Hi, we have a new job: a machine that roasts a doner cone on an upright spit and shaves it by itself. The customer is the student services, who run university canteens and buy by public tender. Their staff change every term, and nobody should stand at a hot grill with a long knife. We expect to build 150 a year. The tender scores repairs, so the wearing and driving parts should be standard sizes that any dealer can supply.

It has to take 70 kg of meat and work from a fresh cone down to a stump 50 mm across, following the meat as it shrinks without anyone resetting it. At most 50 mm may stay uncut at the bottom. Staff set the slice anywhere from 1 to 8 mm without tools, and one cut from top to bottom takes 3 seconds at most. They want four gas burners, each with its own control and its own shut-off if the flame goes out, and the heat must stay close to the meat as the cone gets thinner. Gas is natural gas at 20 mbar on a G1/2 connection. Electricity is a 230 V socket, about 400 W in normal work.

It stands on a counter under an extraction hood: 800 mm wide, 1,050 deep and 1,300 high, hoses and cables not counted. Staff must be able to change the spit under that hood. Keep it below 100 kg empty, because it gets carried in. Kitchens are hot and greasy; the machine is wiped down, not hosed, and whatever catches fat under the meat must come out for washing without tools. When someone hits stop, the cutter must stand still within a second.

The designer's answer:

**A cone that shrinks from 370 mm to a stump**

I start with the meat. Seventy kilos at about 1,050 kg/m³, stacked 620 mm high, makes a cone some 370 mm across. The cutter's edge therefore has to travel from outside a radius of 185 mm to inside 25, and up and down over at least 570 mm, all but the lowest 50.

One way is to leave the cutter still and push the spit towards it. That moves 70 kg of meat, its drive and its top bearing, and the grill has to follow. Another is a jointed arm beside the spit. With its shoulder at mid-height it needs about 480 mm of reach, and a 300 N push there asks 144 N m of the shoulder. I choose two straight axes instead: a column rides front to back on a low beam at the left, and an arm climbs the column with the cutter head in front of the spit. Column, arm and head come to about 28 kg.

The feed's stroke is 225 mm and takes the edge from 247 to 22 mm off the spit's axis. The lift's is 670 mm and ends with the edge 345 mm above the bench, 41 above the meat's disc. A laser distance sensor behind the arm looks at the spit. It sits about 280 mm from the axis and 100 mm from a fresh cone, so its 50 to 500 mm range covers every size, and the lift's stroke scans all but the lowest 47 mm of the cone.

Changing the spit decides the top holder. Drawn upwards through a closed bearing, a 767 mm spit would end far above the 1,300 mm hood. So bracket and bush are slotted: the pin comes out by hand, the spit rises 32 mm out of its hub and leaves to the right.

**Pushing without bending the spit**

I assume a cutting force of 20 N, but a jammed head could push much harder. The spit is 12 mm square 304, held about 690 mm apart. A push of 300 N at its middle gives 300 × 690 / 4 = 52 N m, and over 288 mm³ that is 180 MPa. But the spit turns, and across its corners it has only 204 mm³: 254 MPa, above the 205 or so at which soft 304 yields. The feed's 1.9 N m stepper on a 5 mm lead could push about 2,100 N, so its driver is limited to 300 N at work. Before release that limit must come down to 200 N, which gives 169 MPa, or the spit must be of harder, cold-drawn bar.

That 300 N sizes the guides. Near the top of the spit it acts about 850 mm above the feed rails: 255 N m, or 1.8 kN on each of the four size 15 blocks, which stand 70 mm apart along the rails. It also acts 342 mm beside the beam's middle, which adds 0.7 kN sideways on each. On the column it acts 295 mm beside the lift rail and rolls the carriage with 88 N m, shared by two size 20 blocks; blocks of that size usually allow some 200 N m each. The edge lies only 3 mm above the arm's centreline, so the push hardly twists the arm.

The lift carries about 8 kg and the cutting force, some 100 N. On a 10 mm lead that is 0.18 N m, against the servo's 0.64. At 300 mm/s the screw turns 1,800 rpm; a 5 mm lead would need 3,600, more than the servo's 3,000. A toothed belt would also do, but a 16 mm ball screw shares its bearings, nut block, retainer and spacer with the feed. The servo has a brake, because the screw would let the arm sink.

The spit turns on a stepper and a 30:1 worm reducer, together rated 15 N m at up to 10 rpm; 20 N at a radius of 185 mm needs 3.7. The meat's weight goes through the spit's foot into a shaft on a 32005 taper bearing.

The 120 mm blade is hardened 420, driven directly by a 135 W motor. At 0.37 N m it has only 6 N at its edge continuously and 14 N at peak. Of the 20 N I assume, most must therefore be push and not drag, and cutting cold or dense meat needs a trial. A rod on the tilting guard sets the slice. Its knob travels 10.9 mm, and levers of 71 and 66 mm turn that into about 10 mm at the rod.

**Heat that follows the meat**

A fixed grill that clears a fresh cone would stand 224 mm from the stump. Mine is pushed by hand along two folded rails and locks every 16 mm, with the burner face 86 to 246 mm from the axis. That puts it 61 mm from a fresh cone and 64 from a stump, as long as nothing wider is left at the bottom. Four 2.7 kW ceramic burners each have a tap with a flame failure device and their own thermocouple. The taps sit on one manifold with a G1/2 inlet, and copper pipes lead on to the burners.

**Made for 150 a year**

No moulds or press tools pay at this number. Covers, trays, beam and cabinet are laser-cut and folded 304, mostly 1 mm, and 2 mm for the beam. The frame is mostly sawn 25 × 25 × 1.5 tube, TIG-welded. Bearing blocks, carriages and thick plates are milled 6061, with bearing and dowel seats cut together where they share a face. Shafts, hub and spindle are turned. The exception is the column's spine, a two-cell extrusion: 150 lengths of 959 mm are 144 m a year, and it weighs about 5 kg where a solid one would weigh 14. Motors, rails, screws, bearings and reducer are standard sizes, as the tender wants.

**Fat, water and cables**

The beam's side slots and the column's slot are closed by strip brushes. The hub's skirt hangs over the pan's collar, so fat runs into the pan. With spit and hub off and the grill back, the pan tilts over the shaft and comes out; tray and insert lift out at the front. None of this needs a tool. The guard comes off with two thumb pins. Nothing yet keeps the blade from running without it. That takes a switch on the guard, which the model still lacks; its cable's way has to be worked out, as the blade's and the laser's cables, 6 and 3 mm thick, fill the carriage's 10 mm duct. The blade does need a pin spanner and a tommy bar.

The electrics sit in a closed cabinet behind the column, with filtered air. One closed drag chain leads to the column and an open one up to the arm, where the cables pass the covers in a duct inside the carriage. The stop button takes away the drives' enable and the lift brake's supply at once, so the blade is braked under power; two contactors drop 0.5 s later.

I weld the frame first, then fit the spit drive and rails. Beam and column are built as units: the column is dowelled between two cheeks on the feed carriage. Cabinet and wiring follow, then the leak-tested grill, the tray, and last the blade, guard and spit.

**What holds and what doesn't**

- 70 kg of meat: missed as it stands. The 140 mm disc suits a small stack. A full one needs a larger disc, still to be designed. To clear it, the plate on the arm's tip goes no lower than the arm, 18 mm above the disc, and its folded part ends 5 mm above the blade's edge; hung 71 below the edge, it would strike a disc above about 240 mm near the end of both strokes. The rest of the load path holds: 720 N with the spit puts 20 MPa on the spit's 6 mm square foot, and about 30 on the two cross tubes under its drive. A full stack also overhangs the 346 mm pan by about 12 mm a side, and some fat will land on the rails.
- Stump of 50 mm: met above the uncut foot, 45. At that end the guard passes the overhead arm by only about 4 mm, to be checked again on the rearranged head.
- Uncut foot of 50 mm: 41 on the first pass. Later the gauge rod, 28 mm below the edge, and the arm's underside, 23 below it, meet the wide foot that earlier passes leave. On a full cone the target is missed, and trimming the foot by hand would put staff back at the hot grill with a knife. Any gauge that leads a downward cut hangs below the edge, so the feed must set the slice from the sensor's scan instead. Guard, head and arm must be rearranged until nothing above the foot hangs below the edge; how has to be worked out. The burners stand 148 mm apart, which brings the last one down to 6 mm above the foot, as the grill has to pass over it. At 138 apart, the lowest 52 mm of the cut would lie below the last burner window. The lowest 22 still do and roast less, so a trial must show that no slice comes off raw.
- Following the meat unaided: for the cutter the sensor's range and view suffice, to be tested in smoke and fat; missed for the grill, which staff push in by hand. It needs a motor that follows the sensor, in place of the lock.
- Slice of 1 to 8 mm without tools: met with the rod, about 0.5 to just under 10. Once the feed sets the slice, staff choose it on the screen, and a trial must show that sensor and feed hold 1 mm.
- Cut in 3 s: 670 / 300 = 2.2 s plus ramps; to be tested in meat.
- Four burners with their own control and shut-off, 20 mbar, G1/2: met in layout; gas approval to be tested.
- Heat close to the meat: 61 mm from a fresh cone, and 64 from a stump on the small disc. Missed once a full cone has shrunk: the grill reaches down past the disc, so the larger disc and the uncut foot, which stay wide, hold it back. Below its burners the grill must be opened to pass over both; its stiffness has to be worked out. With the grill fully forward, a right wing set well outward is in the way at the end of the feed. Lower down, the plate on the arm's tip brushes it aside; at the top of the lift the plate passes 62 mm over the wing, and the cut then brings it down on the wing's upper edge. How to keep the wing clear has to be worked out.
- 230 V: met, one 16 A plug feeds both power supplies. 400 W at work: an estimate, to be measured.
- Space: met, about 707 × 922 × 1,152 mm of the 800 × 1,050 × 1,300 allowed.
- Spit change under the hood: met for height, as the raised tip ends 1,042 mm above the counter; missed for weight, as a full spit must be lifted 32 mm. At 35 kg each that's too much for two people, so a lifting trolley must hold the cone before the pin is drawn; its reach over the counter has to be checked.
- Below 100 kg: my budget is 75 kg; adding up the groups gives nearer 85. Within the limit so far, but the larger disc, the grill's motor and the rails' covers must fit into the remaining 15; to be weighed with them.
- Washing without tools: met for pan, tray and insert; missed for the rails, which are screwed down and get some fat from a full stack. They need lift-off covers that drain into the pan.
- Hot, greasy kitchen, wiped down: brushes, covers and filters are drawn, but their hold against grease isn't shown and needs a trial. How warm the head, sensor and cabinet get near 10.8 kW of burners has to be worked out and measured.
- Cutter still within 1 s: I expect about 0.15 s; to be tested.
- Standard drive and wearing parts: met, except the blade, the grill's rollers and the feed chain's wiper, which are our own, and the ball screws' ends, which are machined to order. All four must be changed to sizes that dealers stock.

None of these changes is in the model that follows yet, nor are the larger disc and the guard's switch. All of them hold up its release.

design.py (build123d, millimetres) builds the pieces and their assembly, and ends with product, the parts list, where each made piece names the folder of its shop programs. Its other words: bodies: what moves as one, the first standing still; joins: how the copies of a body hold; joints: a tree, each at 0 in the pose drawn; stops: copies that meet at the end of a range; couples: gears, screws, belts and cables; followers: pushed along until they touch; springs: their two ends; cables: drawn only; order: each copy with the way it comes from, and how far; show: about six seconds of the product at work; pushed: stays until it is moved on; slings: cloth or cord fast to two bodies; bends: pressed aside as the other moves; carries: the load of its use; yearly: how many are made in a year; spec: the ratings, loads, sizes and flows of such a product; drives: what moves each axis; tools: tool points with their payload; unit: two parts of one bought reducer or screw. Part 1 of 6:

FILE: design.py
import functools
import math

from build123d import *


# Doner cutting robot. The origin lies on the spit's axis, on the bench.
RIGHT, LEFT, REAR, FRONT, UP, DOWN = (1, 0, 0), (-1, 0, 0), (0, 1, 0), (0, -1, 0), (0, 0, 1), (0, 0, -1)
SIDES = (-1, 1)
PITCH = {3: 0.5, 4: 0.7, 5: 0.8, 6: 1.0}  # ISO metric coarse threads
CLEAR = {3: 3.4, 4: 4.5, 5: 5.5, 6: 6.6}  # ISO 273 clearance holes
CLINCH = {3: 4.2, 4: 5.4, 5: 6.4}  # holes for self-clinching nuts
STANDOFF = {3: 4.2, 4: 7.1}  # holes for self-clinching standoffs
LEAD_IN = 0.5
DOWEL_TIGHT, DOWEL_SLIP, DOWEL_IN, DOWEL_OUT = 3.99, 4.02, 7, 5  # ISO 2338 4 x 12: reamed seats, and its length in each
DOWEL_SLOT = (5, 4.04)  # the second slip seat of each pair is a milled slot
END_THREAD = 10  # depth of the M5 threads in the ends of rods and pins
SKIN = 1.0  # covers, trays and grill casing


def sin(degrees):
    return math.sin(math.radians(degrees))


def cos(degrees):
    return math.cos(math.radians(degrees))


def tan(degrees):
    return math.tan(math.radians(degrees))


def square(pitch, z=0.0):
    """Four points on a square about the z axis."""
    return [(i * pitch / 2, j * pitch / 2, z) for i in SIDES for j in SIDES]


def moved(points, x=0.0, y=0.0, z=0.0):
    return [(p[0] + x, p[1] + y, p[2] + z) for p in points]


FEED_STROKE = (-30, 195)
LIFT_STROKE = (-670, 0)  # at its foot the gauge rod passes over the meat's disc
FEED_TRIP, FEED_OVER, LIFT_TRIP, LIFT_OVER = 1, 4, 2, 10  # so far beyond the stroke its switch trips, and its buffer stands
FEED_RANGE = tuple(end + j * FEED_OVER for j, end in zip(SIDES, FEED_STROKE))
LIFT_RANGE = tuple(end + j * LIFT_OVER for j, end in zip(SIDES, LIFT_STROKE))
GRILL_RANGE = (-144, 16)
FEED_LEAD, LIFT_LEAD, WORM_RATIO = 5, 10, 30

# ---- Base frame
TUBE, TUBE_WALL = 25, 1.5
FRAME_W, FRAME_FRONT, FRAME_REAR, FRAME_TOP = 400, -365, 400, 110
SIDE_X, SIDE_Z = (FRAME_W - TUBE) / 2, FRAME_TOP - TUBE / 2
BEARER_Y = 55  # the two cross tubes under the spit
LEG_Y = (FRAME_FRONT + TUBE / 2, -BEARER_Y, FRAME_REAR - TUBE / 2)
UPRIGHT_Y = (-BEARER_Y, BEARER_Y, LEG_Y[2])
GLIDE_H = 4
LEG_L = FRAME_TOP - TUBE - GLIDE_H
DECK_W, DECK_FRONT, DECK_REAR, DECK_Z, DECK_T, DECK_SKIRT = 410, -100, 405, 195, 1.2, 43
UPRIGHT_L = DECK_Z - DECK_T - FRAME_TOP
BEARER_Z = DECK_Z - DECK_T - TUBE / 2
CROSS_L = FRAME_W - 2 * TUBE
FRONT_TIE_L, CRUSH_D = 210, 10  # sleeves keep the bolts from crushing the tie
TIE, TIE_WALL, TIE_Y, TIE_Z, TIE_FLANGE_T = 40, 2, 345, 105, 5
TIE_BOLTS = [(TIE_Y + i * 27, z) for i in SIDES for z in (78, 120)]  # y, z
TIE_CABLE_Z, GROMMET_D = 116, 12  # the spit motor's cable enters the tie over the side rail
GRILLE_H, GRILLE_Z, GRILLE_Y, GRILLE_PITCH, GRILLE_COUNT = 74, 46, -360, 26, 12
GRILLE_SCREWS, RIVET_NUT_HEAD = [i * 20 for i in SIDES], 1  # z on its flanges

# ---- Post, overhead arm and top holder
POST, POST_X, OVERHEAD_Z, OVERHEAD_END, KNEE_X, KNEE_ANGLE = 30, -227, 1005, -23, -150, 60
DIAGONAL_L = (KNEE_X - POST_X) / cos(KNEE_ANGLE)
KNEE_Y = DIAGONAL_L * sin(KNEE_ANGLE)
POST_L = OVERHEAD_Z - TIE_Z - TIE / 2
STAY_Z, STAY_H, STAY_LEG, STAY_T = 755, 40, 24, 2
STAY_SCREWS = [(TIE_Y - POST / 2 + 16, STAY_Z + i * 11) for i in SIDES]  # y, z
HOLDER_T, HOLDER_R, HOLDER_Z, HOLDER_LIFT = 3, 20, OVERHEAD_Z - POST / 2, 60  # lifted so far, the pin is off the spit's tip
HOLDER_SLOT, HOLDER_MOUTH = 9, 16  # with the pin out, the spit's tip enters bracket and bush from the right
HOLDER_BUSH = [(7.55, -3), (9.98, -3), (9.98, 0), (12, 0), (12, 11), (11, 12), (8, 12), (7.55, 11.5)]
TIP_BUSH_Z = -22
HOLDER_PIN = [(0, 26), (4.25, 26), (4.25, TIP_BUSH_Z), (4.985, TIP_BUSH_Z), (4.985, -35), (6.5, -38), (7, -38), (7.5, -37), (7.5, 12), (11, 12), (11, 29), (9, 31), (0, 31)]
HOLDER_GROOVES = [(8, 16, 24)]  # root radius, from, to: finger grip

# ---- Spit and its drive
DRIVE_PLATE_T, DRIVE_PLATE_W = 4, 110
DRIVE_Z = BEARER_Z - TUBE / 2 - DRIVE_PLATE_T  # the housing's shoulder: z = 0 of the profiles below
SPIT_BOLT_PITCH = 65 * cos(45)  # size 30 worm reducer, M6 on a circle of 65
REDUCER_Z, REDUCER_H, WORM_X, WORM_FACE = -45, 58, 30, 55
LOWER_BEARING_Z, TAPER_Z, SPIT_SEAL_Z, HUB_SEAT_Z, SQUARE_Z, SPIT_FOOT_Z = -24, 22, 43, 54, 66, 78
SPIT_HOUSING = [(27.55, REDUCER_Z), (38, REDUCER_Z), (39, REDUCER_Z + 1), (39, 0), (27, 0), (27, 49.5), (26.5, 50), (24, 50), (23.485, 49),
                (23.485, LOWER_BEARING_Z), (20, LOWER_BEARING_Z), (20, REDUCER_Z + 3), (27.55, REDUCER_Z + 3)]
SPIT_SLEEVE = [(20.5, 0), (23, 0), (23.43, 0.5), (23.43, TAPER_Z - LOWER_BEARING_Z - 12.5), (23, TAPER_Z - LOWER_BEARING_Z - 12), (20.5, TAPER_Z - LOWER_BEARING_Z - 12)]
SPIT_SHAFT = [(0, -98), (6.2, -98), (6.99, -97.2), (6.99, -40), (11.5, -40), (12.508, -38), (12.508, TAPER_Z + 15), (15, TAPER_Z + 15), (15, HUB_SEAT_Z - 2),
              (14.3, HUB_SEAT_Z), (9.98, HUB_SEAT_Z), (9.98, SQUARE_Z - 1), (9, SQUARE_Z), (8, SQUARE_Z), (8, SPIT_FOOT_Z - 2.5), (5.5, SPIT_FOOT_Z), (0, SPIT_FOOT_Z)]
SPIT_GROOVES = [(11.95, LOWER_BEARING_Z - 1.3, LOWER_BEARING_Z)]  # DIN 471 circlip 25
KEY_W, KEY_L, KEY_Z, KEY_FLOOR = 5, 36, -74, 4  # DIN 6885 A 5 x 5 x 36
HUB_SCREW_Z, HUB_R, HUB_TOP, HUB_FUNNEL = 96, 19, 108, 6
SPIT, SPIT_L, SPIT_SOCKET, SHAFT_SQUARE, SPIT_POINT = 12, 694, 12.2, 12.1, 3
HUB = [(30.5, 38), (33, 38), (33, 64), (32, 65), (HUB_R, 65), (HUB_R, HUB_TOP - 1), (HUB_R - 1, HUB_TOP), (6 + HUB_FUNNEL, HUB_TOP), (6, HUB_TOP - HUB_FUNNEL), (6, SQUARE_Z + 0.5),
       (10, SQUARE_Z + 0.5), (10, HUB_SEAT_Z + 0.5), (10.5, HUB_SEAT_Z), (30.5, HUB_SEAT_Z)]
SPIT_TIP = [(0, -10), (2.9, -10), (3.4, -9.5), (3.4, 0), (3.95, 0), (3.95, 69), (2, 73), (0, 73)]  # it stands 42 beyond its bush, so the holder's height is free by 6
DISC_D, DISC_T, DISC_Z = 140, 4, 300  # as wide as the stack's foot; it lifts off its collar for a larger one
DISC_COLLAR = [(6, -10), (14, -10), (20, -4), (20, 0), (6, 0)]
MEAT_H, MEAT_R, MEAT_LAYERS = 303, 77, 22

# ---- Rails, pan and tray
RAIL_IN, RAIL_OUT, RAIL_H, RAIL_LIP, RAIL_T = 177, 204, 45, 14, 2
RAIL_X = (RAIL_IN + RAIL_OUT) / 2
INDEX_PITCH, INDEX_COUNT = 16, 14  # the three front holes lie beyond the rail's stop
PAN_W, PAN_FRONT, PAN_H, PAN_LIP, PAN_SLOPE = 346, -103, 37, 33, 65
PAN_REAR = 240  # with the hub off and the grill back, the pan tilts over the shaft and comes out
PAN_COLLAR = [(28, 0), (29.5, 0), (29.5, 12), (28, 12)]
TRAY_LEFT, TRAY_RIGHT, TRAY_FRONT, TRAY_REAR, TRAY_H = -222, 193, -456, -102, 52  # the flat of its floor, and the feet of front and back
TRAY_FLARE, TRAY_FRONT_FLARE = 37, 50
CATCH_T, CATCH_W, CATCH_LEG, CATCH_PLAY, TRAY_FLOAT, HOOK_X = 1.5, 20, 10, 1, 3, 140  # two hang behind the frame's front tube, two reach over the tray's back
INSERT_H, SLOT_L, SLOT_W, SLOT_PITCH, SLOT_COUNT, SLOT_FIRST, SLOT_PAIR = 8, 23, 6, (59, 72), (7, 4), (-198, -374), (15, -21)
TONGS_L, TONGS_TIP = 180, (138, -335)

# ---- Beam: x from its middle, z from its underside
BEAM_X, BEAM_Z, BEAM_W, BEAM_H, BEAM_T = -342, 60, 150, 78, 2
BEAM_FRONT, BEAM_REAR, BEAM_STEP = -408, 400, 100
BEAM_WALL, BEAM_LIP, SKIRT_Z = 38, 24, 54  # the carriage passes between wall and skirt, through a brush
BRUSH_T, DRAINS = 1.5, [(i * 60, y, 0) for i in SIDES for y in (115, 300)]
FEET = [(20, -365, 0), (0, 360, 0)]
END_T = 12
END_SCREWS = [(i * 66, BEAM_FRONT, BEAM_H / 2 + j * 28) for i in SIDES for j in SIDES]
END_BOLTS = [(i * 40, BEAM_FRONT + END_T / 2, 0) for i in SIDES]
SKIRT_SCREW = (BEAM_FRONT + END_T / 2, 59)  # y, z
CABINET_BOLTS = [(i * 62, y, BEAM_H) for i in SIDES for y in (130, 370)]

# ---- Ball screw parts that feed and lift share: z along the screw from its shoulder, y away from the seat
BLOCK_T, BLOCK_LIP, BLOCK_W, BLOCK_FOOT, BLOCK_BOLT_X, RETAINER_PITCH, RETAINER_T = 20, 4, 40, (76, 12), 30, 28, 4
BEARING_Z, RING_PROUD = (-8, -16), 0.3  # the outer ring stands out of its block, so that the retainer clamps it
BUFFER_L, BUFFER_R = 10, 19
SPACER_L, LOCK_NUT_H = 8, 8  # the spacer overhangs the thread's end, so that the nut clamps the inner rings
SCREW_SPACER = [(6.05, 0), (8, 0), (8, SPACER_L), (6.05, SPACER_L)]
LOCK_NUT_Z, SCREW_END, COUPLING_Z, COUPLING_L, COUPLING_SCREWS = BEARING_Z[1] - SPACER_L - LOCK_NUT_H, -51, -72, 35, (6, 29)
NUT_BLOCK_T, NUT_FLANGE_T, NUT_PITCH = 20, 10, 38 * cos(45)  # DIN 69051 flange, circle of 38
NUT_BLOCK_BOLTS = [(i * 31, 13.5, 0) for i in SIDES]
NUT_NOTCH, FEED_NUT_L, LIFT_NUT_L = 30, 50, 57
NEMA_PITCH, NEMA_PILOT = 47.14, 38.1  # NEMA 23
RAIL_PITCH, SWITCH_HOLES, SWITCH_RISE = 60, (-4, -16), 4
SWITCH_EYE = 16  # a switch senses here, 1 from a block's steel flank
BLOCK_STEEL = {15: 39.4, 20: 50.5}

# ---- Feed axis, in the beam
BED_W, BED_T, BED_FRONT, BED_REAR = 140, 10, BEAM_FRONT + END_T, 93
BED_Z = BEAM_T + BED_T
FEED_AXIS_H, FEED_SHOULDER, FEED_MOTOR_T = 21, 23, 8
FEED_Z = BED_Z + FEED_AXIS_H
FEED_RAIL_X, FEED_RAIL_Y, FEED_RAIL_L = 44, -172, 380
BED_RIB, BED_WINDOW = (3.5, 2), ((-27, 27), (-285, -70))  # width and height of the milled shoulder inside each rail
BED_SHOULDER, BED_RIB_END = FEED_RAIL_X - 15 / 2, FEED_RAIL_Y + FEED_RAIL_L / 2
FEED_RAIL_HOLES = [(i * FEED_RAIL_X, FEED_RAIL_Y + k * RAIL_PITCH, BED_Z) for i in SIDES for k in range(-3, 4)]
SADDLE_Y, SADDLE_L, SADDLE_W, SADDLE_T, SADDLE_Z = -256, 132, 152, 12, BED_Z + 28
FEED_BLOCKS = [(i * FEED_RAIL_X, SADDLE_Y + j * 35, BED_Z) for i in SIDES for j in SIDES]
FEED_BLOCK_HOLES = [(b[0] + p[0], b[1] + p[1], SADDLE_Z + SADDLE_T) for b in FEED_BLOCKS for p in square(26)]
BED_BOLTS = [(i * 20, y, 0) for i in SIDES for y in (-300, 65)]
TIE_BED_BOLTS, TIE_SINK = [(i * 20, -BEARER_Y, BED_Z) for i in SIDES], (11, 6.5)
FEED_MOTOR_BOLTS = [(i * 42, BED_REAR, BEAM_T + BED_T / 2) for i in SIDES]
FEED_SWITCHES = [((-j * 66, round(p[1] + end + j * (BLOCK_STEEL[15] / 2 + FEED_TRIP)) + SWITCH_EYE, BED_Z), FRONT) for j, p, end in zip(SIDES, FEED_BLOCKS, FEED_STROKE)]
FEED_SWITCH_HOLES = [(p[0], p[1] - s, BED_Z) for p, _ in FEED_SWITCHES for s in SWITCH_HOLES]
COVER_SCREWS = [(i * 10, FEED_SHOULDER - BLOCK_LIP + BLOCK_T / 2, BEAM_H) for i in SIDES]
END_DOWELS = [(i * 55, BED_FRONT, BEAM_T + BED_T / 2) for i in SIDES]
BLOCK_DOWELS = [(i * 22, COVER_SCREWS[0][1], BED_Z) for i in SIDES]
CHEEK_T, CHEEK_L, CHEEK_H, FOOT_T = 5, 140, 66, 15
CHEEK_Y = [SADDLE_Y + k * 50 for k in (-1, 0, 1)]
CHEEK_DOWEL_Y = [SADDLE_Y + j * 35 for j in SIDES]
CHEEK_Z = (SADDLE_Z + SADDLE_T / 2, SADDLE_Z + CHEEK_H - FOOT_T / 2)

# ---- Column: from the lower front right corner of its cover
COLUMN_AT = (-264, -336, 168)
COLUMN_W, COLUMN_D, COLUMN_H, CHAMFER_W, CHAMFER_D = 155, 150, 981, 22, 60
COLUMN_LEFT = -COLUMN_W - CHAMFER_W
SLOT_Y, STEP_Y, STEP_X = 57, 82, (10, 38)
PLATE_T, FLOOR_Z = 12, -2
SPINE_Z = (FLOOR_Z + PLATE_T, COLUMN_H - PLATE_T)
SPINE_X, SPINE_STEP, RAIL_LAND, SCREW_LAND, SPINE_BACK, SPINE_WALL = (-146, -6), -64, 105, 115, COLUMN_D - SKIN, 2.5
RAIL_SHOULDER, SPINE_STOCK = 3, 1  # both lands, the rail's shoulder, the step and the ends are milled
TOP_DOWELS = [(x, 121, SPINE_Z[1]) for x in (-130, -70)]
SPINE_PORTS = [(-138, 122), (-72, 141), (-14, 141), (-31, 112)]
FOOT_BOLTS = [(x, 22, SPINE_Z[0]) for x in (-120, -80)]
COVER_SCREW_Z = (5, COLUMN_H - PLATE_T / 2)
COVER_LEFT_Y, COVER_RIGHT_Y, COVER_REAR_X = (85, 138), 30, (-110, -50)
CAP_SCREWS = [(x, 35, COLUMN_H) for x in (-130, -30)]
SHIELD_X, SHIELD_Y, SHIELD_Z, SHIELD_T = 42, (54, 136), (42, 975), 1.2
SHIELD_SCREWS = [(116, z) for z in (100, 510, 920)]  # y, z
LIP_W, LIP_T, LIP_LAP = 20, 2, 2  # the bristles lap the front cover's edge
SERVO_WINDOW = ((-135, -69), (40, 116))  # in floor plate and foot
PORT_AT, PORT_D = (-40, 72), 25  # x, z of the cables' way in

# ---- Lift axis, in the column
LIFT_X, LIFT_AXIS_H, LIFT_SHOULDER = -102, 31, 167
LIFT_Y = SCREW_LAND - LIFT_AXIS_H
SERVO_Z, SERVO_L, SERVO_PITCH, SERVO_BOLT_X, SERVO_PLATE = 80, 101, 70 * cos(45), 32.5, (76, 63)  # 60 mm servo flange: circle of 70, pilot 50
SERVO_SOCKET = -48
SHROUD_R, SHROUD_Z = 22, (SERVO_Z + PLATE_T + 0.5 - LIFT_SHOULDER, BLOCK_LIP - BLOCK_T - 0.5)
SHROUD_SCREWS = [(i * BLOCK_BOLT_X, -LIFT_AXIS_H, sum(SHROUD_Z) / 2) for i in SIDES]
LIFT_RAIL_X, LIFT_RAIL_Z, LIFT_RAIL_L = -31, 527, 876
RAIL_EDGE = LIFT_RAIL_X + 20 / 2
LIFT_RAIL_HOLES = [(LIFT_RAIL_X, RAIL_LAND, LIFT_RAIL_Z + k * RAIL_PITCH) for k in range(-7, 8)]
LIFT_BLOCK_Z, LIFT_SINK = (808, 911), 10.5
CARRIAGE_Y, CARRIAGE_T, CARRIAGE_X, CARRIAGE_Z, TONGUE_H = 60, 15, (-56, -7), (782, 938), 68
DUCT_D, DUCT_POCKETS, DUCT_POCKET = 10, ((-53, -25), (5, 34)), (12, 13)  # the arm's cables pass the covers inside the tongue; width and depth of their ways in and out
DUCT_Y, DUCT_L = CARRIAGE_Y + CARRIAGE_T / 2, DUCT_POCKETS[1][0] + DUCT_POCKET[0] / 2 - CARRIAGE_X[0]
WING_X, WING_Z = -140, (LIFT_SHOULDER + BLOCK_LIP + BUFFER_L - LIFT_RANGE[0], SPINE_Z[1] - BUFFER_L - NUT_FLANGE_T - NUT_BLOCK_T - LIFT_RANGE[1])
LIFT_BLOCK_HOLES = [(LIFT_RAIL_X + i * 16, CARRIAGE_Y, z + j * 18) for z in LIFT_BLOCK_Z for i in SIDES for j in SIDES]
LIFT_SWITCHES = [((-58, RAIL_LAND, round(z + end + j * (BLOCK_STEEL[20] / 2 + LIFT_TRIP)) - SWITCH_EYE), UP) for j, z, end in zip(SIDES, LIFT_BLOCK_Z, LIFT_STROKE)]
LIFT_SWITCH_HOLES = [(p[0], RAIL_LAND, p[2] + s) for p, _ in LIFT_SWITCHES for s in SWITCH_HOLES]
LIFT_CHAIN_X, LIFT_CHAIN_Y, LIFT_CHAIN_Z, LIFT_CHAIN_SIZE = (-130, -50), 33, (489, 824, 464), (26, 18)  # fixed end, moving end, loop
LIFT_CHAIN_FIXED = [(-159, 50, LIFT_CHAIN_Z[0] - dz) for dz in (6, 18)]
LIFT_CHAIN_MOVING = [(-33, CARRIAGE_Y, LIFT_CHAIN_Z[1] - dz) for dz in (6, 18)]
CHAIN_LUG = 13
BRACKET_T = 2
CHAIN_BRACKET_SCREWS = [(SPINE_X[0], SPINE_PORTS[0][1], p[2]) for p in LIFT_CHAIN_FIXED]
FEED_CHAIN_Y, FEED_CHAIN_R, FEED_CHAIN_SIZE = (200, 230), 45, (40, 22)  # fixed end, loop
FEED_CHAIN_BOLT_X = 27
JUNCTION_AT, JUNCTION_PITCH = (-38, 22, SPINE_Z[0]), 52

# ---- Arm, in the column's frame
ARM_X, ARM_Y, ARM_Z, ARM_D, ARM_H, ARM_WALL = (12, 351), 35, 844, 30, 40, 2
ROOT_T, ROOT_X, ROOT_FRONT, ARM_END_T = 5, (4, STEP_X[1]), 24, 4
ROOT_BOLTS = [(x, CARRIAGE_Y, ARM_Z + j * 13) for x in (13, 31) for j in SIDES]
ROOT_DOWELS = [(22, CARRIAGE_Y, ARM_Z + j * 29) for j in SIDES]
ARM_NOTCH, ARM_SLOT_X, ARM_SLOT = (80, 12), 24, (20, 13)  # for the head and its cable
ARM_DRAIN = 8  # under the notch, for fat and wash water
TIP_T, TIP_L, TIP_H, TIP_ANGLE, TIP_RISE, TIP_FLANGE = 3, 113, 122, 48, 8, (34, 76)  # its fold starts so far over the arm's centreline, 5 above the blade's edge
TIP_SCREWS, TIP_SLOT = [(0, 0, j * 11) for j in SIDES], 12
LASER_AT, LASER_CASE, LASER_LID_T, SHELF_T = (100, 85, ARM_Z - 4), (62, 33, 23), 2, 3  # behind the arm, outside the left wing's swing
LASER_AIM = round(math.degrees(math.atan2(-COLUMN_AT[0] - LASER_AT[0], -COLUMN_AT[1] - LASER_AT[1])))  # parked, it looks at the spit, and scans a stack of any size on the lift's stroke
LASER_SCREWS = [(i * 26.5, 0, 0) for i in SIDES]
LASER_LEAD, LASER_SLEEVE, LASER_HOLE_X = (-12, 11), (5, 4), 71  # x and z of the cable's hole; its bush; where it enters the arm
LASER_SIZE, LASER_WINDOW, LASER_GLASS = (44, 25, 20), (34, 12), (40, 18, 1)  # a compact triangulation sensor, with emitter and receiver behind one window

# ---- Screen box, in the column's frame
BOX_X, BOX_Z, BOX_W, BOX_H, BOX_D, BOX_BACK_T = -82, 519.5, 160, 127, 55, 1.5
DISPLAY_AT, DISPLAY, DISPLAY_PITCH, STOP_AT, OVERLAY_T = (-8.5, 0), (95, 54), (114, 68), (63, -38), 0.5
DISPLAY_PANEL, DISPLAY_BOARD, DISPLAY_RISE, DISPLAY_SEAL = (105.5, 67.2), (120, 74, 1.6), 5, (1.5, 1)  # standard 4.3 inch TFT; its foam seal, free and fitted
DISPLAY_STUDS = [(DISPLAY_AT[0] + i * DISPLAY_PITCH[0] / 2, DISPLAY_AT[1] + j * DISPLAY_PITCH[1] / 2, 0) for i in SIDES for j in SIDES]
BOX_SCREW_X, BOX_SCREW_Z = (-42, 42), 9
BOX_BOLTS = [(i * 55, j * 45, 0) for i in SIDES for j in SIDES]
BOX_PORT, BOX_PORT_D = (35, -20, 0), 20

# ---- Cutter head: from the blade's axis on the arch plate's front, y up, z toward the operator
HEAD_AT, HEAD_TILT = (0, -258, 1066), 15
HOUSING_W, HOUSING_Y, HOUSING_T, SPINDLE_BEARINGS, MOTOR_SEAT = 79, (-32, 30), 44, (-2, 6), 25.02
SHIM_T, FIT_UP = 0.5, 0.3  # the welded fork is wider than the housing, and is shimmed to it; play a side between welded and folded pieces
FORK_X = HOUSING_W / 2 + SHIM_T
HEAD_CHEEK_T, HEAD_CHEEK_Y, HEAD_CHEEK_Z, CHIN_T = 4, (-51, 12), (2, 116), 2
HOUSING_SCREWS = [(y, z) for y, z in ((-12, 10), (3, 10), (3, 33))]
HOOD_Y, HOOD_L, HOOD_SCREWS = (-52, 31), 120, [(-38, 104), (-38, 14)]
ARCH_R, ARCH_T, ARCH_BOTTOM, ARCH_PITCH = 66, 10, -40, 44
ARCH_NOTCH, INSERT_L = 80, 10  # the slice leaves under the plate; wire inserts take the pivot pins
BLADE_D, BLADE_T, BLADE_Z, BLADE_BEVEL, DRIVE_PIN_R = 120, 2, -24, 14, 9.5  # the pin lies under the screw's head
BLADE_BORE, DRIVE_PIN_SEAT, DRIVE_PIN_HOLE = 10, 2.99, 3.3
DEFLECTOR = [(20.5, BLADE_Z + 0.5), (51, BLADE_Z + 0.5), (51, BLADE_Z + 1), (38, -ARCH_T), (20.5, -ARCH_T)]  # its lip takes the slice off the blade's back, and turns it out to the front
SPINDLE = [(0, -25.5), (4.6, -25.5), (4.98, -25.1), (4.98, -23.5), (5.5, -23.5), (6.003, -23), (6.003, 14), (8.25, 14), (8.25, 16), (3.99, 16), (3.99, 26.5), (3.5, 27), (0, 27)]  # its nose centres the blade, and ends short of the screw's head
BLADE_HUB = [(6.01, BLADE_Z), (20, BLADE_Z), (20, -16), (7.5, -16), (7.5, -3.5), (7, -2), (6.5, -2), (6.01, -2.5)]
BLADE_SCREW = [(0, -5), (11, -5), (12, -4), (12, 0), (3, 0), (3, 13.2), (2.2, 14), (0, 14)]  # M6 left-hand
BLADE_SCREW_GROOVES = [(2.3, 0, 1.6)]  # thread relief
BLADE_COUPLING_Z, BLADE_COUPLING, BLADE_COUPLING_SCREWS, BLADE_SHAFT_L = 16.5, (20, 25), (4, 21), 14
SPINDLE_FLAT, TAIL_FLAT, HUB_SET_Z, TOMMY_Z, TOMMY_SLOT, SPINDLE_THREAD = 5.3, 3.5, -19.5, -20, 5, 16
GUARD_R, GUARD_T, GUARD_Z, GUARD_BOTTOM = 72, 2, (-28, 14), -88
GUARD_TOE = (-6.5, 8)  # each leg's end about the gauge rod; toward the meat it is short, to pass the overhead arm
PIVOT, GAUGE_ROD, KNOB_Y, TAB_T = (-14, -5), (-80, -11), 57, 3  # y, z
PIVOT_PIN = [(0, -9), (1.9, -9), (2.5, -8.4), (2.5, 0), (3.97, 0), (3.97, 8.2), (6, 8.2), (6, 18.5), (5.5, 19), (0, 19)]
PIVOT_GROOVES = [(1.9, -1.6, 0)]  # thread relief
GAUGE_BAR = [(0, -GUARD_R), (4.5, -GUARD_R), (5, -GUARD_R + 0.5), (5, GUARD_R - 0.5), (4.5, GUARD_R), (0, GUARD_R)]
GAUGE_TRAVEL = (-6.2, 4.7)  # of the knob, for slices of 10 to 0.5: from the arch plate to the head of its fixed screw
GAUGE_NECK, GAUGE_FLANK, GAUGE_SEAT, GAUGE_TOP = 7.5, 15, 25, 31  # the guard's fork rocks in a groove with sloped flanks
GAUGE_GROOVE = (GUARD_Z[1] - 0.3, GUARD_Z[1] + TAB_T + 0.3)
GAUGE_KNOB = [(6, -GAUGE_TRAVEL[0]), (9.5, -GAUGE_TRAVEL[0]), (10, 0.5 - GAUGE_TRAVEL[0]), (10, GAUGE_GROOVE[0] - (10 - GAUGE_NECK) * tan(GAUGE_FLANK)), (GAUGE_NECK, GAUGE_GROOVE[0]),
              (GAUGE_NECK, GAUGE_GROOVE[1]), (12.5, GAUGE_GROOVE[1] + (12.5 - GAUGE_NECK) * tan(GAUGE_FLANK)), (12.5, GAUGE_TOP - 1), (11.5, GAUGE_TOP), (3, GAUGE_TOP), (3, GAUGE_SEAT), (6, GAUGE_SEAT)]
GAUGE_NUT_H = 3  # ISO 4035 M6

# ---- Grill: from the middle of its front, on the carriage
GRILL_AT = (0, 190, 250)
GRILL_W, GRILL_D, GRILL_H, MOUTH_X, FACE_Y, REFLECTOR_ANGLE, RETURN_L, LID_T, BACK_T = 356, 179, 699, 113, 40, 60, 38, 1.5, 0.8
REFLECTOR_SCREW, REFLECTOR_Z = 20, (106, 355, 604)
BACK_SCREWS = [(i * 167, GRILL_D, z) for i in SIDES for z in (110, 390, 670)]
WINDOW, MULLION, BURNER_PITCH, BURNER_COUNT = (154, 119), 5, 148, 4  # the last burner's tab stays 6 above the uncut foot
BURNER_Z = [620.5 - k * BURNER_PITCH for k in range(BURNER_COUNT)]
BURNER_TABS, VENTURI, PROBE = [(-50, 0, 69), (50, 0, -69)], (30, 9), (-55, -45)
MESH_PITCH = (12, 9)
TAP_Y, TAP_PITCH, TAP_OPEN = 100, 135, (0, 0, 90, 90)
KNOB_Z, KNOB_SCREW_Z = 7.5, 16  # pushed in by 3, the knob clears the tap's screws by 1.3
TAP_Z = [610 - k * TAP_PITCH for k in range(BURNER_COUNT)]
TAP_X, TAP_DEPTH, TAP_L, TAP_HOLES = GRILL_W / 2 - SKIN, 17, 50, 33
MANIFOLD, MANIFOLD_WALL, MANIFOLD_Y, MANIFOLD_Z, INLET_Z, CAP_T = 25, 3, 45, (32, 667), 50, 3
CAP_X, CAP_W, CAP_LEG, CAP_BOLT = 155, 35, 28, (7, 18)  # each cap is the bracket of its end: its screw lies so far aside, and beyond the tube
NIPPLE_L = TAP_Y - TAP_L / 2 + 5 - MANIFOLD_Y - MANIFOLD / 2
TAP_BOSS = [(2, 0), (6, 0), (6, 4), (3, 4), (3, NIPPLE_L - 0.4), (2.6, NIPPLE_L), (2, NIPPLE_L)]  # a 6 mm tube end for the tap's olive and nut
GAS_X = TAP_X - TAP_DEPTH
MANIFOLD_BOLTS = [(CAP_X - CAP_BOLT[0], 0, z + j * CAP_BOLT[1]) for j, z in zip(SIDES, MANIFOLD_Z)]
GAS_INLET = [(7, 0), (10.48, 0), (10.48, 155.5), (9, 157), (7, 157)]  # G1/2
INLET_FLATS, INLET_FLATS_Z = 18, (125, 137)  # to hold against while the hose is tightened
PIPE_D, PIPE_WALL, PIPE_R, PIPE_LEG = 6, 1, 15, 28
PIPE_RISE = [b + VENTURI[1] - t for b, t in zip(BURNER_Z, TAP_Z)]
PIPE_SPAN = [math.hypot(GAS_X - VENTURI[0], rise) for rise in PIPE_RISE]
TROLLEY_T, TROLLEY_Y, TROLLEY_DROP, TROLLEY_X = 2, (-32, 185), 47, RAIL_OUT + 2
ROLLER_R, ROLLER_Y = 20, (5, 155)
ROLLER_Z = DECK_Z + RAIL_T + ROLLER_R - GRILL_AT[2]
ROLLER_L = TROLLEY_X - RAIL_IN - RAIL_T - 0.5  # its end runs on the rail's web and guides the grill, before the skirts can touch
ROLLER = [(5.05, 0.3), (7.5, 0.3), (7.5, 7.5), (ROLLER_R - 1, 7.5), (ROLLER_R, 8.5), (ROLLER_R, ROLLER_L - 4), (ROLLER_R - 8, ROLLER_L), (7.5, ROLLER_L), (7.5, 18.5), (5.05, 18.5)]
ROLLER_PIN = [(0, 0), (4.5, 0), (4.98, 0.5), (4.98, 18.8), (7, 18.8), (7, 21), (0, 21)]
STOP_AF = 8
RAIL_STUD_Y = (-88, GRILL_AT[1] + ROLLER_Y[0] + GRILL_RANGE[0] - ROLLER_R - STOP_AF / 2, GRILL_AT[1] + ROLLER_Y[1] + GRILL_RANGE[1] + ROLLER_R + STOP_AF / 2)
LOCK_Y, LOCK_LIFT = -18, 8
WING_T, WING_EAR, WING_LIP, WING_LIP_ANGLE = 1.5, (-18, 6), 10, 40
HINGE_X, HINGE_Y, WING_OFFSET, WING_W, WING_SPAN, WING_ANGLES, WASHER_T = 135, -15, 12, 56, (57, 708), (-20, -14), 1

# ---- Cabinet: from its lower front right corner
CABINET_D, CABINET_H, CABINET_LIP = BEAM_REAR - BEAM_STEP, 637, 18
CABINET_AT = (BEAM_X + BEAM_W / 2, BEAM_STEP, BEAM_Z + BEAM_H)
DOOR_X, DOOR_T, DOOR_RETURN, DOOR_SEAL, DRIP_EDGE = 1 - BEAM_W, 0.8, 10, (2, 1.4), 12  # its foam seal, free and fitted
LIP_X, WALL_Z = DOOR_X + DOOR_SEAL[1], (SKIN, CABINET_H - SKIN)
DOOR_SCREWS = [(DOOR_X, y, z) for y in (10, CABINET_D - 10) for z in (30, 318, 606)]
FAN_AT, FAN_PITCH, ISOLATOR_AT, GLAND_AT, EARTH_AT, DOOR_EARTH_AT = (-92, 470), 71.5, (-100, 330), (-105, 60), (250, 132), (240, 132)
OUTLET_AT, FILTER_SIZE, FILTER_H, AIR_D = (-92, 200), 92, 12, 76
PANEL_AT, PANEL_SIZE, PANEL_T = (-10, CABINET_D / 2, 383), (256, 470), 2
PANEL_BOLTS = [(i * 118, j * 225, 0) for i in SIDES for j in SIDES]
DRIVER_X, DRIVER_Y, DRIVER_PITCH = (-90, -30, 30, 90), -160, 112  # spit, feed, lift, blade
BOARD_AT, BOARD_SIZE, BOARD_T, BOARD_RISE = (58, -35), (130, 90), 1.6, 8
BOARD_HOLES = [(i * (BOARD_SIZE[0] / 2 - 4), j * (BOARD_SIZE[1] / 2 - 4), 0) for i in SIDES for j in SIDES]
LOGIC_AT, LOGIC_HOLES = (-70, -35), [(i * 27.5, 0, 0) for i in SIDES]
POWER_AT, POWER_HOLES = (0, 80), [(i * 75, j * 25, 0) for i in SIDES for j in SIDES]
DIN_Y, DIN_L, DIN_HOLES = 190, 240, (-113, 113)
DROPS = {"feed front": (84, 210), "feed rear": (89, 232), "feed": (100, 262), "spit": (100, 284)}  # cables up from the beam: height over the panel, y
DROP_HOLES = [(PANEL_AT[0] - level, y - BEAM_STEP, SKIN) for level, y in DROPS.values()]
BREAKER_X, CONTACTOR_X, RELAY_X, TERMINALS_X = -88, (-46, 0), 36, 75


# ---- Placing
def at(point, z=UP, x=None):
    """The place with its origin at point and its z axis along z."""
    return Plane(origin=point, x_dir=x or (RIGHT if abs(z[0]) < 0.01 else UP), z_dir=z).location


BEAM = Pos(BEAM_X, 0, BEAM_Z)
COLUMN = Pos(*COLUMN_AT)
GRILL = Pos(*GRILL_AT)
CABINET = Pos(*CABINET_AT)
DRIVE = Pos(0, 0, DRIVE_Z)
HEAD = Pos(*HEAD_AT) * Rot(90 + HEAD_TILT, 0, 0)
PANEL = CABINET * at(PANEL_AT, LEFT, FRONT)
SCREEN = COLUMN * at((BOX_X, 0, BOX_Z), FRONT)
LASER = COLUMN * Pos(*LASER_AT) * Rot(0, 0, -LASER_AIM)
TIP = COLUMN * Pos(ARM_X[1] + ARM_END_T, ARM_Y, ARM_Z)
FEED_SCREW = BEAM * at((0, FEED_SHOULDER, FEED_Z), FRONT)
FEED_NUT = BEAM * at((0, SADDLE_Y - SADDLE_L / 2, FEED_Z), FRONT)
FEED_MOTOR = BEAM * at((0, BED_REAR + FEED_MOTOR_T, FEED_Z), FRONT)
LIFT_SCREW = COLUMN * at((LIFT_X, LIFT_Y, LIFT_SHOULDER), UP, LEFT)
LIFT_NUT = COLUMN * at((LIFT_X, LIFT_Y, WING_Z[1]), UP, LEFT)
SERVO = COLUMN * at((LIFT_X, LIFT_Y, SERVO_Z), UP, LEFT)
REDUCER = DRIVE * Pos(0, 0, REDUCER_Z)
SPIT_MOTOR = REDUCER * at((WORM_X, WORM_FACE, -REDUCER_H / 2), FRONT)
BLADE_MOTOR = HEAD * at((0, 0, HOUSING_T), DOWN, LEFT)
TAPS = [GRILL * at((TAP_X, TAP_Y, z), RIGHT, REAR) for z in TAP_Z]
BURNERS = [GRILL * Pos(0, FACE_Y + SKIN, z) for z in BURNER_Z]
HINGES = [GRILL * Pos(i * HINGE_X, HINGE_Y, 0) for i in SIDES]
ROLLERS = [GRILL * at((i * TROLLEY_X, y, ROLLER_Z), (-i, 0, 0)) for i in SIDES for y in ROLLER_Y]
REFLECTOR_HOLES = [((i * (MOUTH_X - REFLECTOR_SCREW * cos(REFLECTOR_ANGLE)), REFLECTOR_SCREW * sin(REFLECTOR_ANGLE), z), (i * sin(REFLECTOR_ANGLE), cos(REFLECTOR_ANGLE), 0))
                   for i in SIDES for z in REFLECTOR_Z]


def spot(place, point=(0, 0, 0)):
    """Where a point of a placed piece lies."""
    return [round(v, 3) for v in (place * Pos(*point)).position]


def heading(place, way=UP):
    return [round(v, 5) for v in (place * Pos(*way)).position - place.position]


# ---- Features
LOW = (Align.CENTER, Align.CENTER, Align.MIN)


def block(xs, ys, zs, mode=Mode.ADD):
    with Locations((sum(xs) / 2, sum(ys) / 2, sum(zs) / 2)):
        Box(abs(xs[1] - xs[0]), abs(ys[1] - ys[0]), abs(zs[1] - zs[0]), mode=mode)


def span(size, middle=0.0):
    return middle - size / 2, middle + size / 2


def pegs(points, way, d, length, mode=Mode.ADD):
    with Locations(*[at(p, way) for p in points]):
        Cylinder(d / 2, length, align=LOW, mode=mode)


def holes(points, way, d, depth):
    pegs(points, way, d, depth, Mode.SUBTRACT)


def seat(point, way, d, depth):
    """A bore for a bearing, seal or pilot, with its lead-in."""
    holes([point], way, d, depth)
    with Locations(at(point, way)):
        Cone(d / 2 + LEAD_IN, d / 2, LEAD_IN, align=LOW, mode=Mode.SUBTRACT)


def tapped(points, way, d, depth):
    """Blind threads, drilled three pitches deeper."""
    holes(points, way, d, depth)
    holes(points, way, d - PITCH[d], depth + 3 * PITCH[d])


def dowel_seats(pair, way, depth):
    """Slip seats for two dowels: a hole, and a slot that points at it."""
    first, second = pair
    holes([first], way, DOWEL_SLIP, depth)
    with BuildSketch(Plane(second, x_dir=Vector(second) - Vector(first), z_dir=way)) as sketch:
        SlotOverall(*DOWEL_SLOT)
    extrude(sketch.sketch, amount=depth, mode=Mode.SUBTRACT)


def outline(points, plane=Plane.XY):
    """A polygon; a third number rounds that corner."""
    flat = [tuple(p[:2]) for p in points]
    turn = sum(a[0] * b[1] - b[0] * a[1] for a, b in zip(flat, flat[1:] + flat[:1]))
    with BuildSketch(plane) as sketch:
        Polygon(*(flat if turn > 0 else flat[::-1]), align=None)
        for p in points:
            if len(p) > 2 and p[2]:
                fillet(sketch.vertices().sort_by_distance((p[0], p[1], 0))[0], p[2])
    return sketch.sketch


def rounded(xs, ys, r, plane=Plane.XY):
    return outline([(xs[0], ys[0], r), (xs[1], ys[0], r), (xs[1], ys[1], r), (xs[0], ys[1], r)], plane)


def facing(y):
    """The plane of x and z at this y; it is extruded toward the front."""
    return Plane.XZ.offset(-y)


def strip(points, t, plane=Plane.XY):
    """The section of a folded sheet. The points follow one skin, the metal lies to their left, bends have an inside radius of t."""
    skin = [Vector(*p) for p in points]
    ways = [(b - a).normalized() for a, b in zip(skin, skin[1:])]
    lefts = [Vector(-w.Y, w.X) for w in ways]
    other = [skin[0] + lefts[0] * t, *(p + (m + n) * (t / (1 + m.dot(n))) for p, m, n in zip(skin[1:], lefts, lefts[1:])), skin[-1] + lefts[-1] * t]
    radii = [(0, 0), *((2 * t, t) if a.cross(b).Z > 0 else (t, 2 * t) for a, b in zip(ways, ways[1:])), (0, 0)]
    return outline([(p.X, p.Y, r[0]) for p, r in zip(skin, radii)] + [(p.X, p.Y, r[1]) for p, r in zip(other, radii)][::-1], plane)


def flange(edge, out, up, width, angle, t, shape):
    """Folds a flange toward up from the middle of a sheet's edge, whose metal lies between edge and t along up. The shape starts where the bend ends."""
    flat = Plane(edge, x_dir=Vector(out).cross(Vector(up)), z_dir=up)
    bend = Axis(flat.from_local_coords((0, 0, 2 * t)), flat.x_dir)
    revolve(rounded(span(width), (-t, 0), 0, Plane(edge, x_dir=flat.x_dir, z_dir=out)), bend, angle)
    folded = Plane(flat.from_local_coords((0, 2 * t * sin(angle), 2 * t * (1 - cos(angle)))), x_dir=flat.x_dir, z_dir=Vector(up).rotate(Axis((0, 0, 0), flat.x_dir), angle))
    extrude(outline(shape, folded), amount=t)


def tab(width, length, r=0):
    return [(-width / 2, 0), (width / 2, 0), (width / 2, length, r), (-width / 2, length, r)]


def reach(angle, height, t):
    """How far beyond the flat of its floor the inside of a wall stands, at this height above the floor's underside."""
    return t * sin(angle) + (height - t * (2 - cos(angle))) * cos(angle) / sin(angle)


def pan(plane, xs, ys, t, height, angles=(90, 90, 90, 90)):
    """A floor whose flat is xs by ys, with walls folded up at +x, +y, -x and -y (None: no wall). The corners close to 0.1; weld beads aren't drawn."""
    extrude(rounded(xs, ys, 0, plane), amount=t)
    mx, my = sum(xs) / 2, sum(ys) / 2
    edges = [((xs[1], my), (1, 0), ys), ((mx, ys[1]), (0, 1), xs), ((xs[0], my), (-1, 0), ys), ((mx, ys[0]), (0, -1), xs)]
    for k, (middle, out, ends) in enumerate(edges):
        if angles[k]:
            half, foot = (ends[1] - ends[0]) / 2, t * (2 - cos(angles[k]))
            slant = (height - foot) / sin(angles[k])
            wide = [[half + (max(reach(a, h, t) - 0.1, 0) if a else 0) for h in (foot, height)] for a in (angles[k - 1], angles[(k + 1) % 4])]
            flange(plane.from_local_coords(middle), plane.x_dir * out[0] + plane.y_dir * out[1], plane.z_dir, 2 * half, angles[k], t,
                   [(-wide[1][0], 0), (wide[0][0], 0), (wide[0][1], slant), (-wide[1][1], slant)])


def slots(plane, middle, pitch, count, length, width, depth, angle=0):
    with BuildSketch(plane) as sketch:
        with Locations(middle), GridLocations(*pitch, *count):
            SlotOverall(length, width, rotation=angle)
    extrude(sketch.sketch, amount=depth, both=True, mode=Mode.SUBTRACT)


def tube(w, h, wall, length, start=0, end=0, bevel=0):
    """Box section from z = 0 to length, with mitres about y and a bevel about x at its far end."""
    with BuildSketch(Plane.XY.offset(-w)) as section:
        RectangleRounded(w, h, wall + 0.5)
        RectangleRounded(w - 2 * wall, h - 2 * wall, 0.5, mode=Mode.SUBTRACT)
    extrude(section.sketch, amount=length + 2 * w)
    split(bisect_by=Plane((0, 0, 0), z_dir=(-tan(start), 0, 1)), keep=Keep.TOP)
    split(bisect_by=Plane((0, 0, length), z_dir=(-tan(end), -tan(bevel), 1)), keep=Keep.BOTTOM)


def turned(profile, grooves=()):
    """Revolves a profile of (radius, z), and sinks grooves of (root radius, from, to) into it."""
    revolve(outline(profile, Plane.XZ), Axis.Z)
    for root, z0, z1 in grooves:
        revolve(rounded((root, root + 10), (z0, z1), 0, Plane.XZ), Axis.Z, mode=Mode.SUBTRACT)


def hexagon(across, z0, z1, mode=Mode.ADD):
    with BuildSketch(Plane.XY.offset(z0)) as sketch:
        RegularPolygon(across / 2, 6, major_radius=False)
    extrude(sketch.sketch, amount=z1 - z0, mode=mode)


def countersunk(points, way, depth):
    """Holes for ISO 10642 M4 screws."""
    holes(points, way, CLEAR[4], depth)
    with Locations(*[at(p, way) for p in points]):
        Cone(4.5, CLEAR[4] / 2, 4.5 - CLEAR[4] / 2, align=LOW, mode=Mode.SUBTRACT)


# ======== Base frame
def make_side_rail():
    with BuildPart() as rail:
        tube(TUBE, TUBE, TUBE_WALL, FRAME_REAR - FRAME_FRONT)
    return rail.part


def make_leg():
    with BuildPart() as leg:
        tube(TUBE, TUBE, TUBE_WALL, LEG_L)
    return leg.part


def make_front_leg():
    with BuildPart() as leg:
        tube(TUBE, TUBE, TUBE_WALL, LEG_L)
        holes([(TUBE / 2, 0, GRILLE_Z + z - GLIDE_H) for z in GRILLE_SCREWS], LEFT, 6, TUBE_WALL)  # rivet nuts for the grille
    return leg.part


def make_upright():
    with BuildPart() as upright:
        tube(TUBE, TUBE, TUBE_WALL, UPRIGHT_L)
        holes([(TUBE / 2, 0, UPRIGHT_L / 3)], LEFT, 3.5, TUBE_WALL)  # vent for welding
    return upright.part


def make_cross_tube():
    with BuildPart() as cross:
        tube(TUBE, TUBE, TUBE_WALL, CROSS_L)
        holes([(TUBE / 2, 0, TUBE)], LEFT, 3.5, TUBE_WALL)  # vent for welding
    return cross.part


def make_front_tie():
    with BuildPart() as tie:
        tube(TUBE, TUBE, TUBE_WALL, FRONT_TIE_L)
        holes([(TUBE / 2, 0, -FRAME_W / 2 - BEAM_X - p[0]) for p in TIE_BED_BOLTS], LEFT, CRUSH_D + 0.1, TUBE)
    return tie.part


REAR_TIE_L = -FRAME_W / 2 - CABINET_AT[0] - TIE_FLANGE_T


def make_rear_tie():
    with BuildPart() as tie:
        tube(TIE, TIE, TIE_WALL, REAR_TIE_L)
    return tie.part


def make_tie_flange():
    with BuildPart() as plate:
        extrude(rounded(span(72), (-37, 27), 4, Plane.YZ), amount=TIE_FLANGE_T)
        holes([(0, y - TIE_Y, z - TIE_Z) for y, z in TIE_BOLTS], RIGHT, CLEAR[5], TIE_FLANGE_T)
        holes([(0, 0, 0)], RIGHT, GROMMET_D + 8, TIE_FLANGE_T)  # room for the beam's grommet
    return plate.part


def make_post():
    with BuildPart() as post:
        tube(POST, POST, TUBE_WALL, POST_L, bevel=45)
        holes([(0, POST / 2, POST)], FRONT, 3.5, TUBE_WALL)  # vent for welding
    return post.part


def make_overhead_rear():
    with BuildPart() as arm:
        tube(POST, POST, TUBE_WALL, TIE_Y - KNEE_Y, start=(KNEE_ANGLE - 90) / 2, bevel=45)
    return arm.part


def make_overhead_diagonal():
    with BuildPart() as arm:
        tube(POST, POST, TUBE_WALL, DIAGONAL_L, start=-KNEE_ANGLE / 2, end=(90 - KNEE_ANGLE) / 2)
    return arm.part


def make_overhead_front():
    with BuildPart() as arm:
        tube(POST, POST, TUBE_WALL, OVERHEAD_END - KNEE_X, end=KNEE_ANGLE / 2)
    return arm.part


def holder_slot():
    """The way in for the spit's tip."""
    half = [(0, HOLDER_SLOT / 2), (HOLDER_R - 7, HOLDER_SLOT / 2), (HOLDER_R, HOLDER_MOUTH / 2)]
    extrude(outline(half + [(x, -y) for x, y in half[::-1]]), amount=POST, both=True, mode=Mode.SUBTRACT)

def make_holder_bracket():
    with BuildPart() as bracket:
        extrude(strip([(OVERHEAD_END, POST), (OVERHEAD_END, -HOLDER_T), (0, -HOLDER_T)], HOLDER_T, Plane.XZ), amount=POST / 2, both=True)
        extrude(outline([(-1, -POST / 2), (HOLDER_R, -POST / 2, 6), (HOLDER_R, POST / 2, 6), (-1, POST / 2)]), amount=-HOLDER_T)
        holes([(0, 0, 0)], DOWN, 20.2, HOLDER_T)
        holder_slot()
    return bracket.part


def make_holder_bush():
    with BuildPart() as bush:
        turned(HOLDER_BUSH)
        holder_slot()
    return bush.part


def make_holder_pin():
    with BuildPart() as pin:
        turned(HOLDER_PIN, HOLDER_GROOVES)
    return pin.part


def make_post_stay():
    width = POST_X - POST / 2 - CABINET_AT[0]
    with BuildPart() as stay:
        extrude(strip([(0, STAY_LEG), (0, -STAY_T), (width + POST / 2, -STAY_T)], STAY_T), amount=STAY_H / 2, both=True)
        holes([(0, y - TIE_Y + POST / 2, z - STAY_Z) for y, z in STAY_SCREWS], RIGHT, CLINCH[4], STAY_T)
    return stay.part


def make_drive_plate():
    with BuildPart() as plate:
        extrude(rounded(span(DRIVE_PLATE_W), span(2 * BEARER_Y + 10), 5), amount=DRIVE_PLATE_T)
        holes([(0, 0, 0)], UP, 54.4, DRIVE_PLATE_T)
        holes(square(SPIT_BOLT_PITCH), UP, CLEAR[6], DRIVE_PLATE_T)
    return plate.part


def make_deck():
    bend = 2 * DECK_T
    with BuildPart() as deck:
        pan(Plane((0, 0, 0), x_dir=LEFT, z_dir=DOWN), span(DECK_W - 2 * bend), (DECK_FRONT + bend, DECK_REAR - bend), DECK_T, DECK_SKIRT)
        holes([(0, 0, 0)], DOWN, 80, DECK_T)
        holes([(i * RAIL_X, y, 0) for i in SIDES for y in RAIL_STUD_Y], DOWN, CLINCH[5], DECK_T)
    return deck.part


def make_grille():
    half = CROSS_L / 2 - RIVET_NUT_HEAD
    with BuildPart() as grille:
        extrude(strip([(-half, 20), (-half, 0), (half, 0), (half, 20)], SKIN), amount=GRILLE_H / 2, both=True)
        slots(Plane.XZ, (0, -4), (GRILLE_PITCH, 26), (GRILLE_COUNT, 2), 16, 8, SKIN, 90)
        holes([(-half, LEG_Y[0] - GRILLE_Y, z) for z in GRILLE_SCREWS], RIGHT, CLEAR[4], CROSS_L)
    return grille.part


# ======== Spit
def make_spit_housing():
    with BuildPart() as housing:
        turned(SPIT_HOUSING)
        holes(square(SPIT_BOLT_PITCH), DOWN, CLEAR[6], -REDUCER_Z)
    return housing.part


def make_spit_sleeve():
    with BuildPart() as sleeve:
        turned(SPIT_SLEEVE)
    return sleeve.part


def make_spit_shaft():
    with BuildPart() as shaft:
        turned(SPIT_SHAFT, SPIT_GROOVES)
        with BuildSketch(Plane.YZ.offset(KEY_FLOOR)):
            with Locations((0, KEY_Z)):
                SlotOverall(KEY_L, KEY_W, rotation=90)
        extrude(amount=KEY_W, mode=Mode.SUBTRACT)
        with BuildSketch(Plane.XY.offset(SQUARE_Z)):  # the square that drives the hub
            Circle(HUB_R)
            Rectangle(SHAFT_SQUARE, SHAFT_SQUARE, mode=Mode.SUBTRACT)
        extrude(amount=SPIT_FOOT_Z - SQUARE_Z, mode=Mode.SUBTRACT)
    return shaft.part


def make_hub():
    with BuildPart() as hub:
        turned(HUB)
        block(span(SPIT_SOCKET), span(SPIT_SOCKET), (SQUARE_Z, HUB_TOP), Mode.SUBTRACT)
        holes([(-HUB_R, 0, HUB_SCREW_Z)], RIGHT, 6, 2 * HUB_R)  # M6: the spit is clamped between a thumb screw and a set stop
    return hub.part


def make_spit():
    with BuildPart() as spit:
        Box(SPIT, SPIT, SPIT_L, align=LOW)
        chamfer(spit.edges().group_by(Axis.Z)[0], SPIT_POINT)
        holes([(0, 0, SPIT_L)], DOWN, 6.9, 11)  # seat of the tip
    return spit.part


def make_spit_tip():
    with BuildPart() as tip:
        turned(SPIT_TIP)
    return tip.part


def make_disc_collar():
    with BuildPart() as collar:
        turned(DISC_COLLAR)
        block(span(SPIT_SOCKET), span(SPIT_SOCKET), (DISC_COLLAR[0][1], 0), Mode.SUBTRACT)
    return collar.part


def make_meat_disc():
    with BuildPart() as disc:
        with BuildSketch():
            Circle(DISC_D / 2)
            Rectangle(SPIT_SOCKET, SPIT_SOCKET, mode=Mode.SUBTRACT)
        extrude(amount=DISC_T)
    return disc.part


# ======== Rails, pan and tray
def grill_rail():
    """The right rail; it opens outward and stands on z = 0."""
    with BuildPart() as rail:
        extrude(strip([(RAIL_OUT, RAIL_H - RAIL_LIP), (RAIL_OUT, RAIL_H), (RAIL_IN, RAIL_H), (RAIL_IN, 0), (RAIL_OUT, 0)], RAIL_T, facing(DECK_REAR)), amount=DECK_REAR - DECK_FRONT)
        holes([(RAIL_X, y, 0) for y in RAIL_STUD_Y], UP, CLEAR[5], RAIL_T)
    return rail.part


def make_right_rail():
    last = GRILL_AT[1] + LOCK_Y + GRILL_RANGE[1]
    with BuildPart() as rail:
        add(grill_rail())
        holes([(RAIL_X, last - k * INDEX_PITCH, RAIL_H) for k in range(INDEX_COUNT)], DOWN, 6.4, RAIL_T)
    return rail.part


def make_left_rail():
    with BuildPart() as rail:
        add(mirror(grill_rail(), Plane.YZ, mode=Mode.PRIVATE))
    return rail.part


def make_drip_pan():
    width = PAN_W - 4 * SKIN
    with BuildPart() as drip:
        pan(Plane.XY, span(width), (PAN_FRONT, PAN_REAR), SKIN, PAN_H, (90, None, 90, None))
        flange((0, PAN_FRONT, SKIN), FRONT, DOWN, width, PAN_SLOPE, SKIN, tab(width, PAN_LIP, 7))  # spout, 15 into the tray
        holes([(0, 0, 0)], UP, 2 * PAN_COLLAR[0][0], SKIN)
    return drip.part
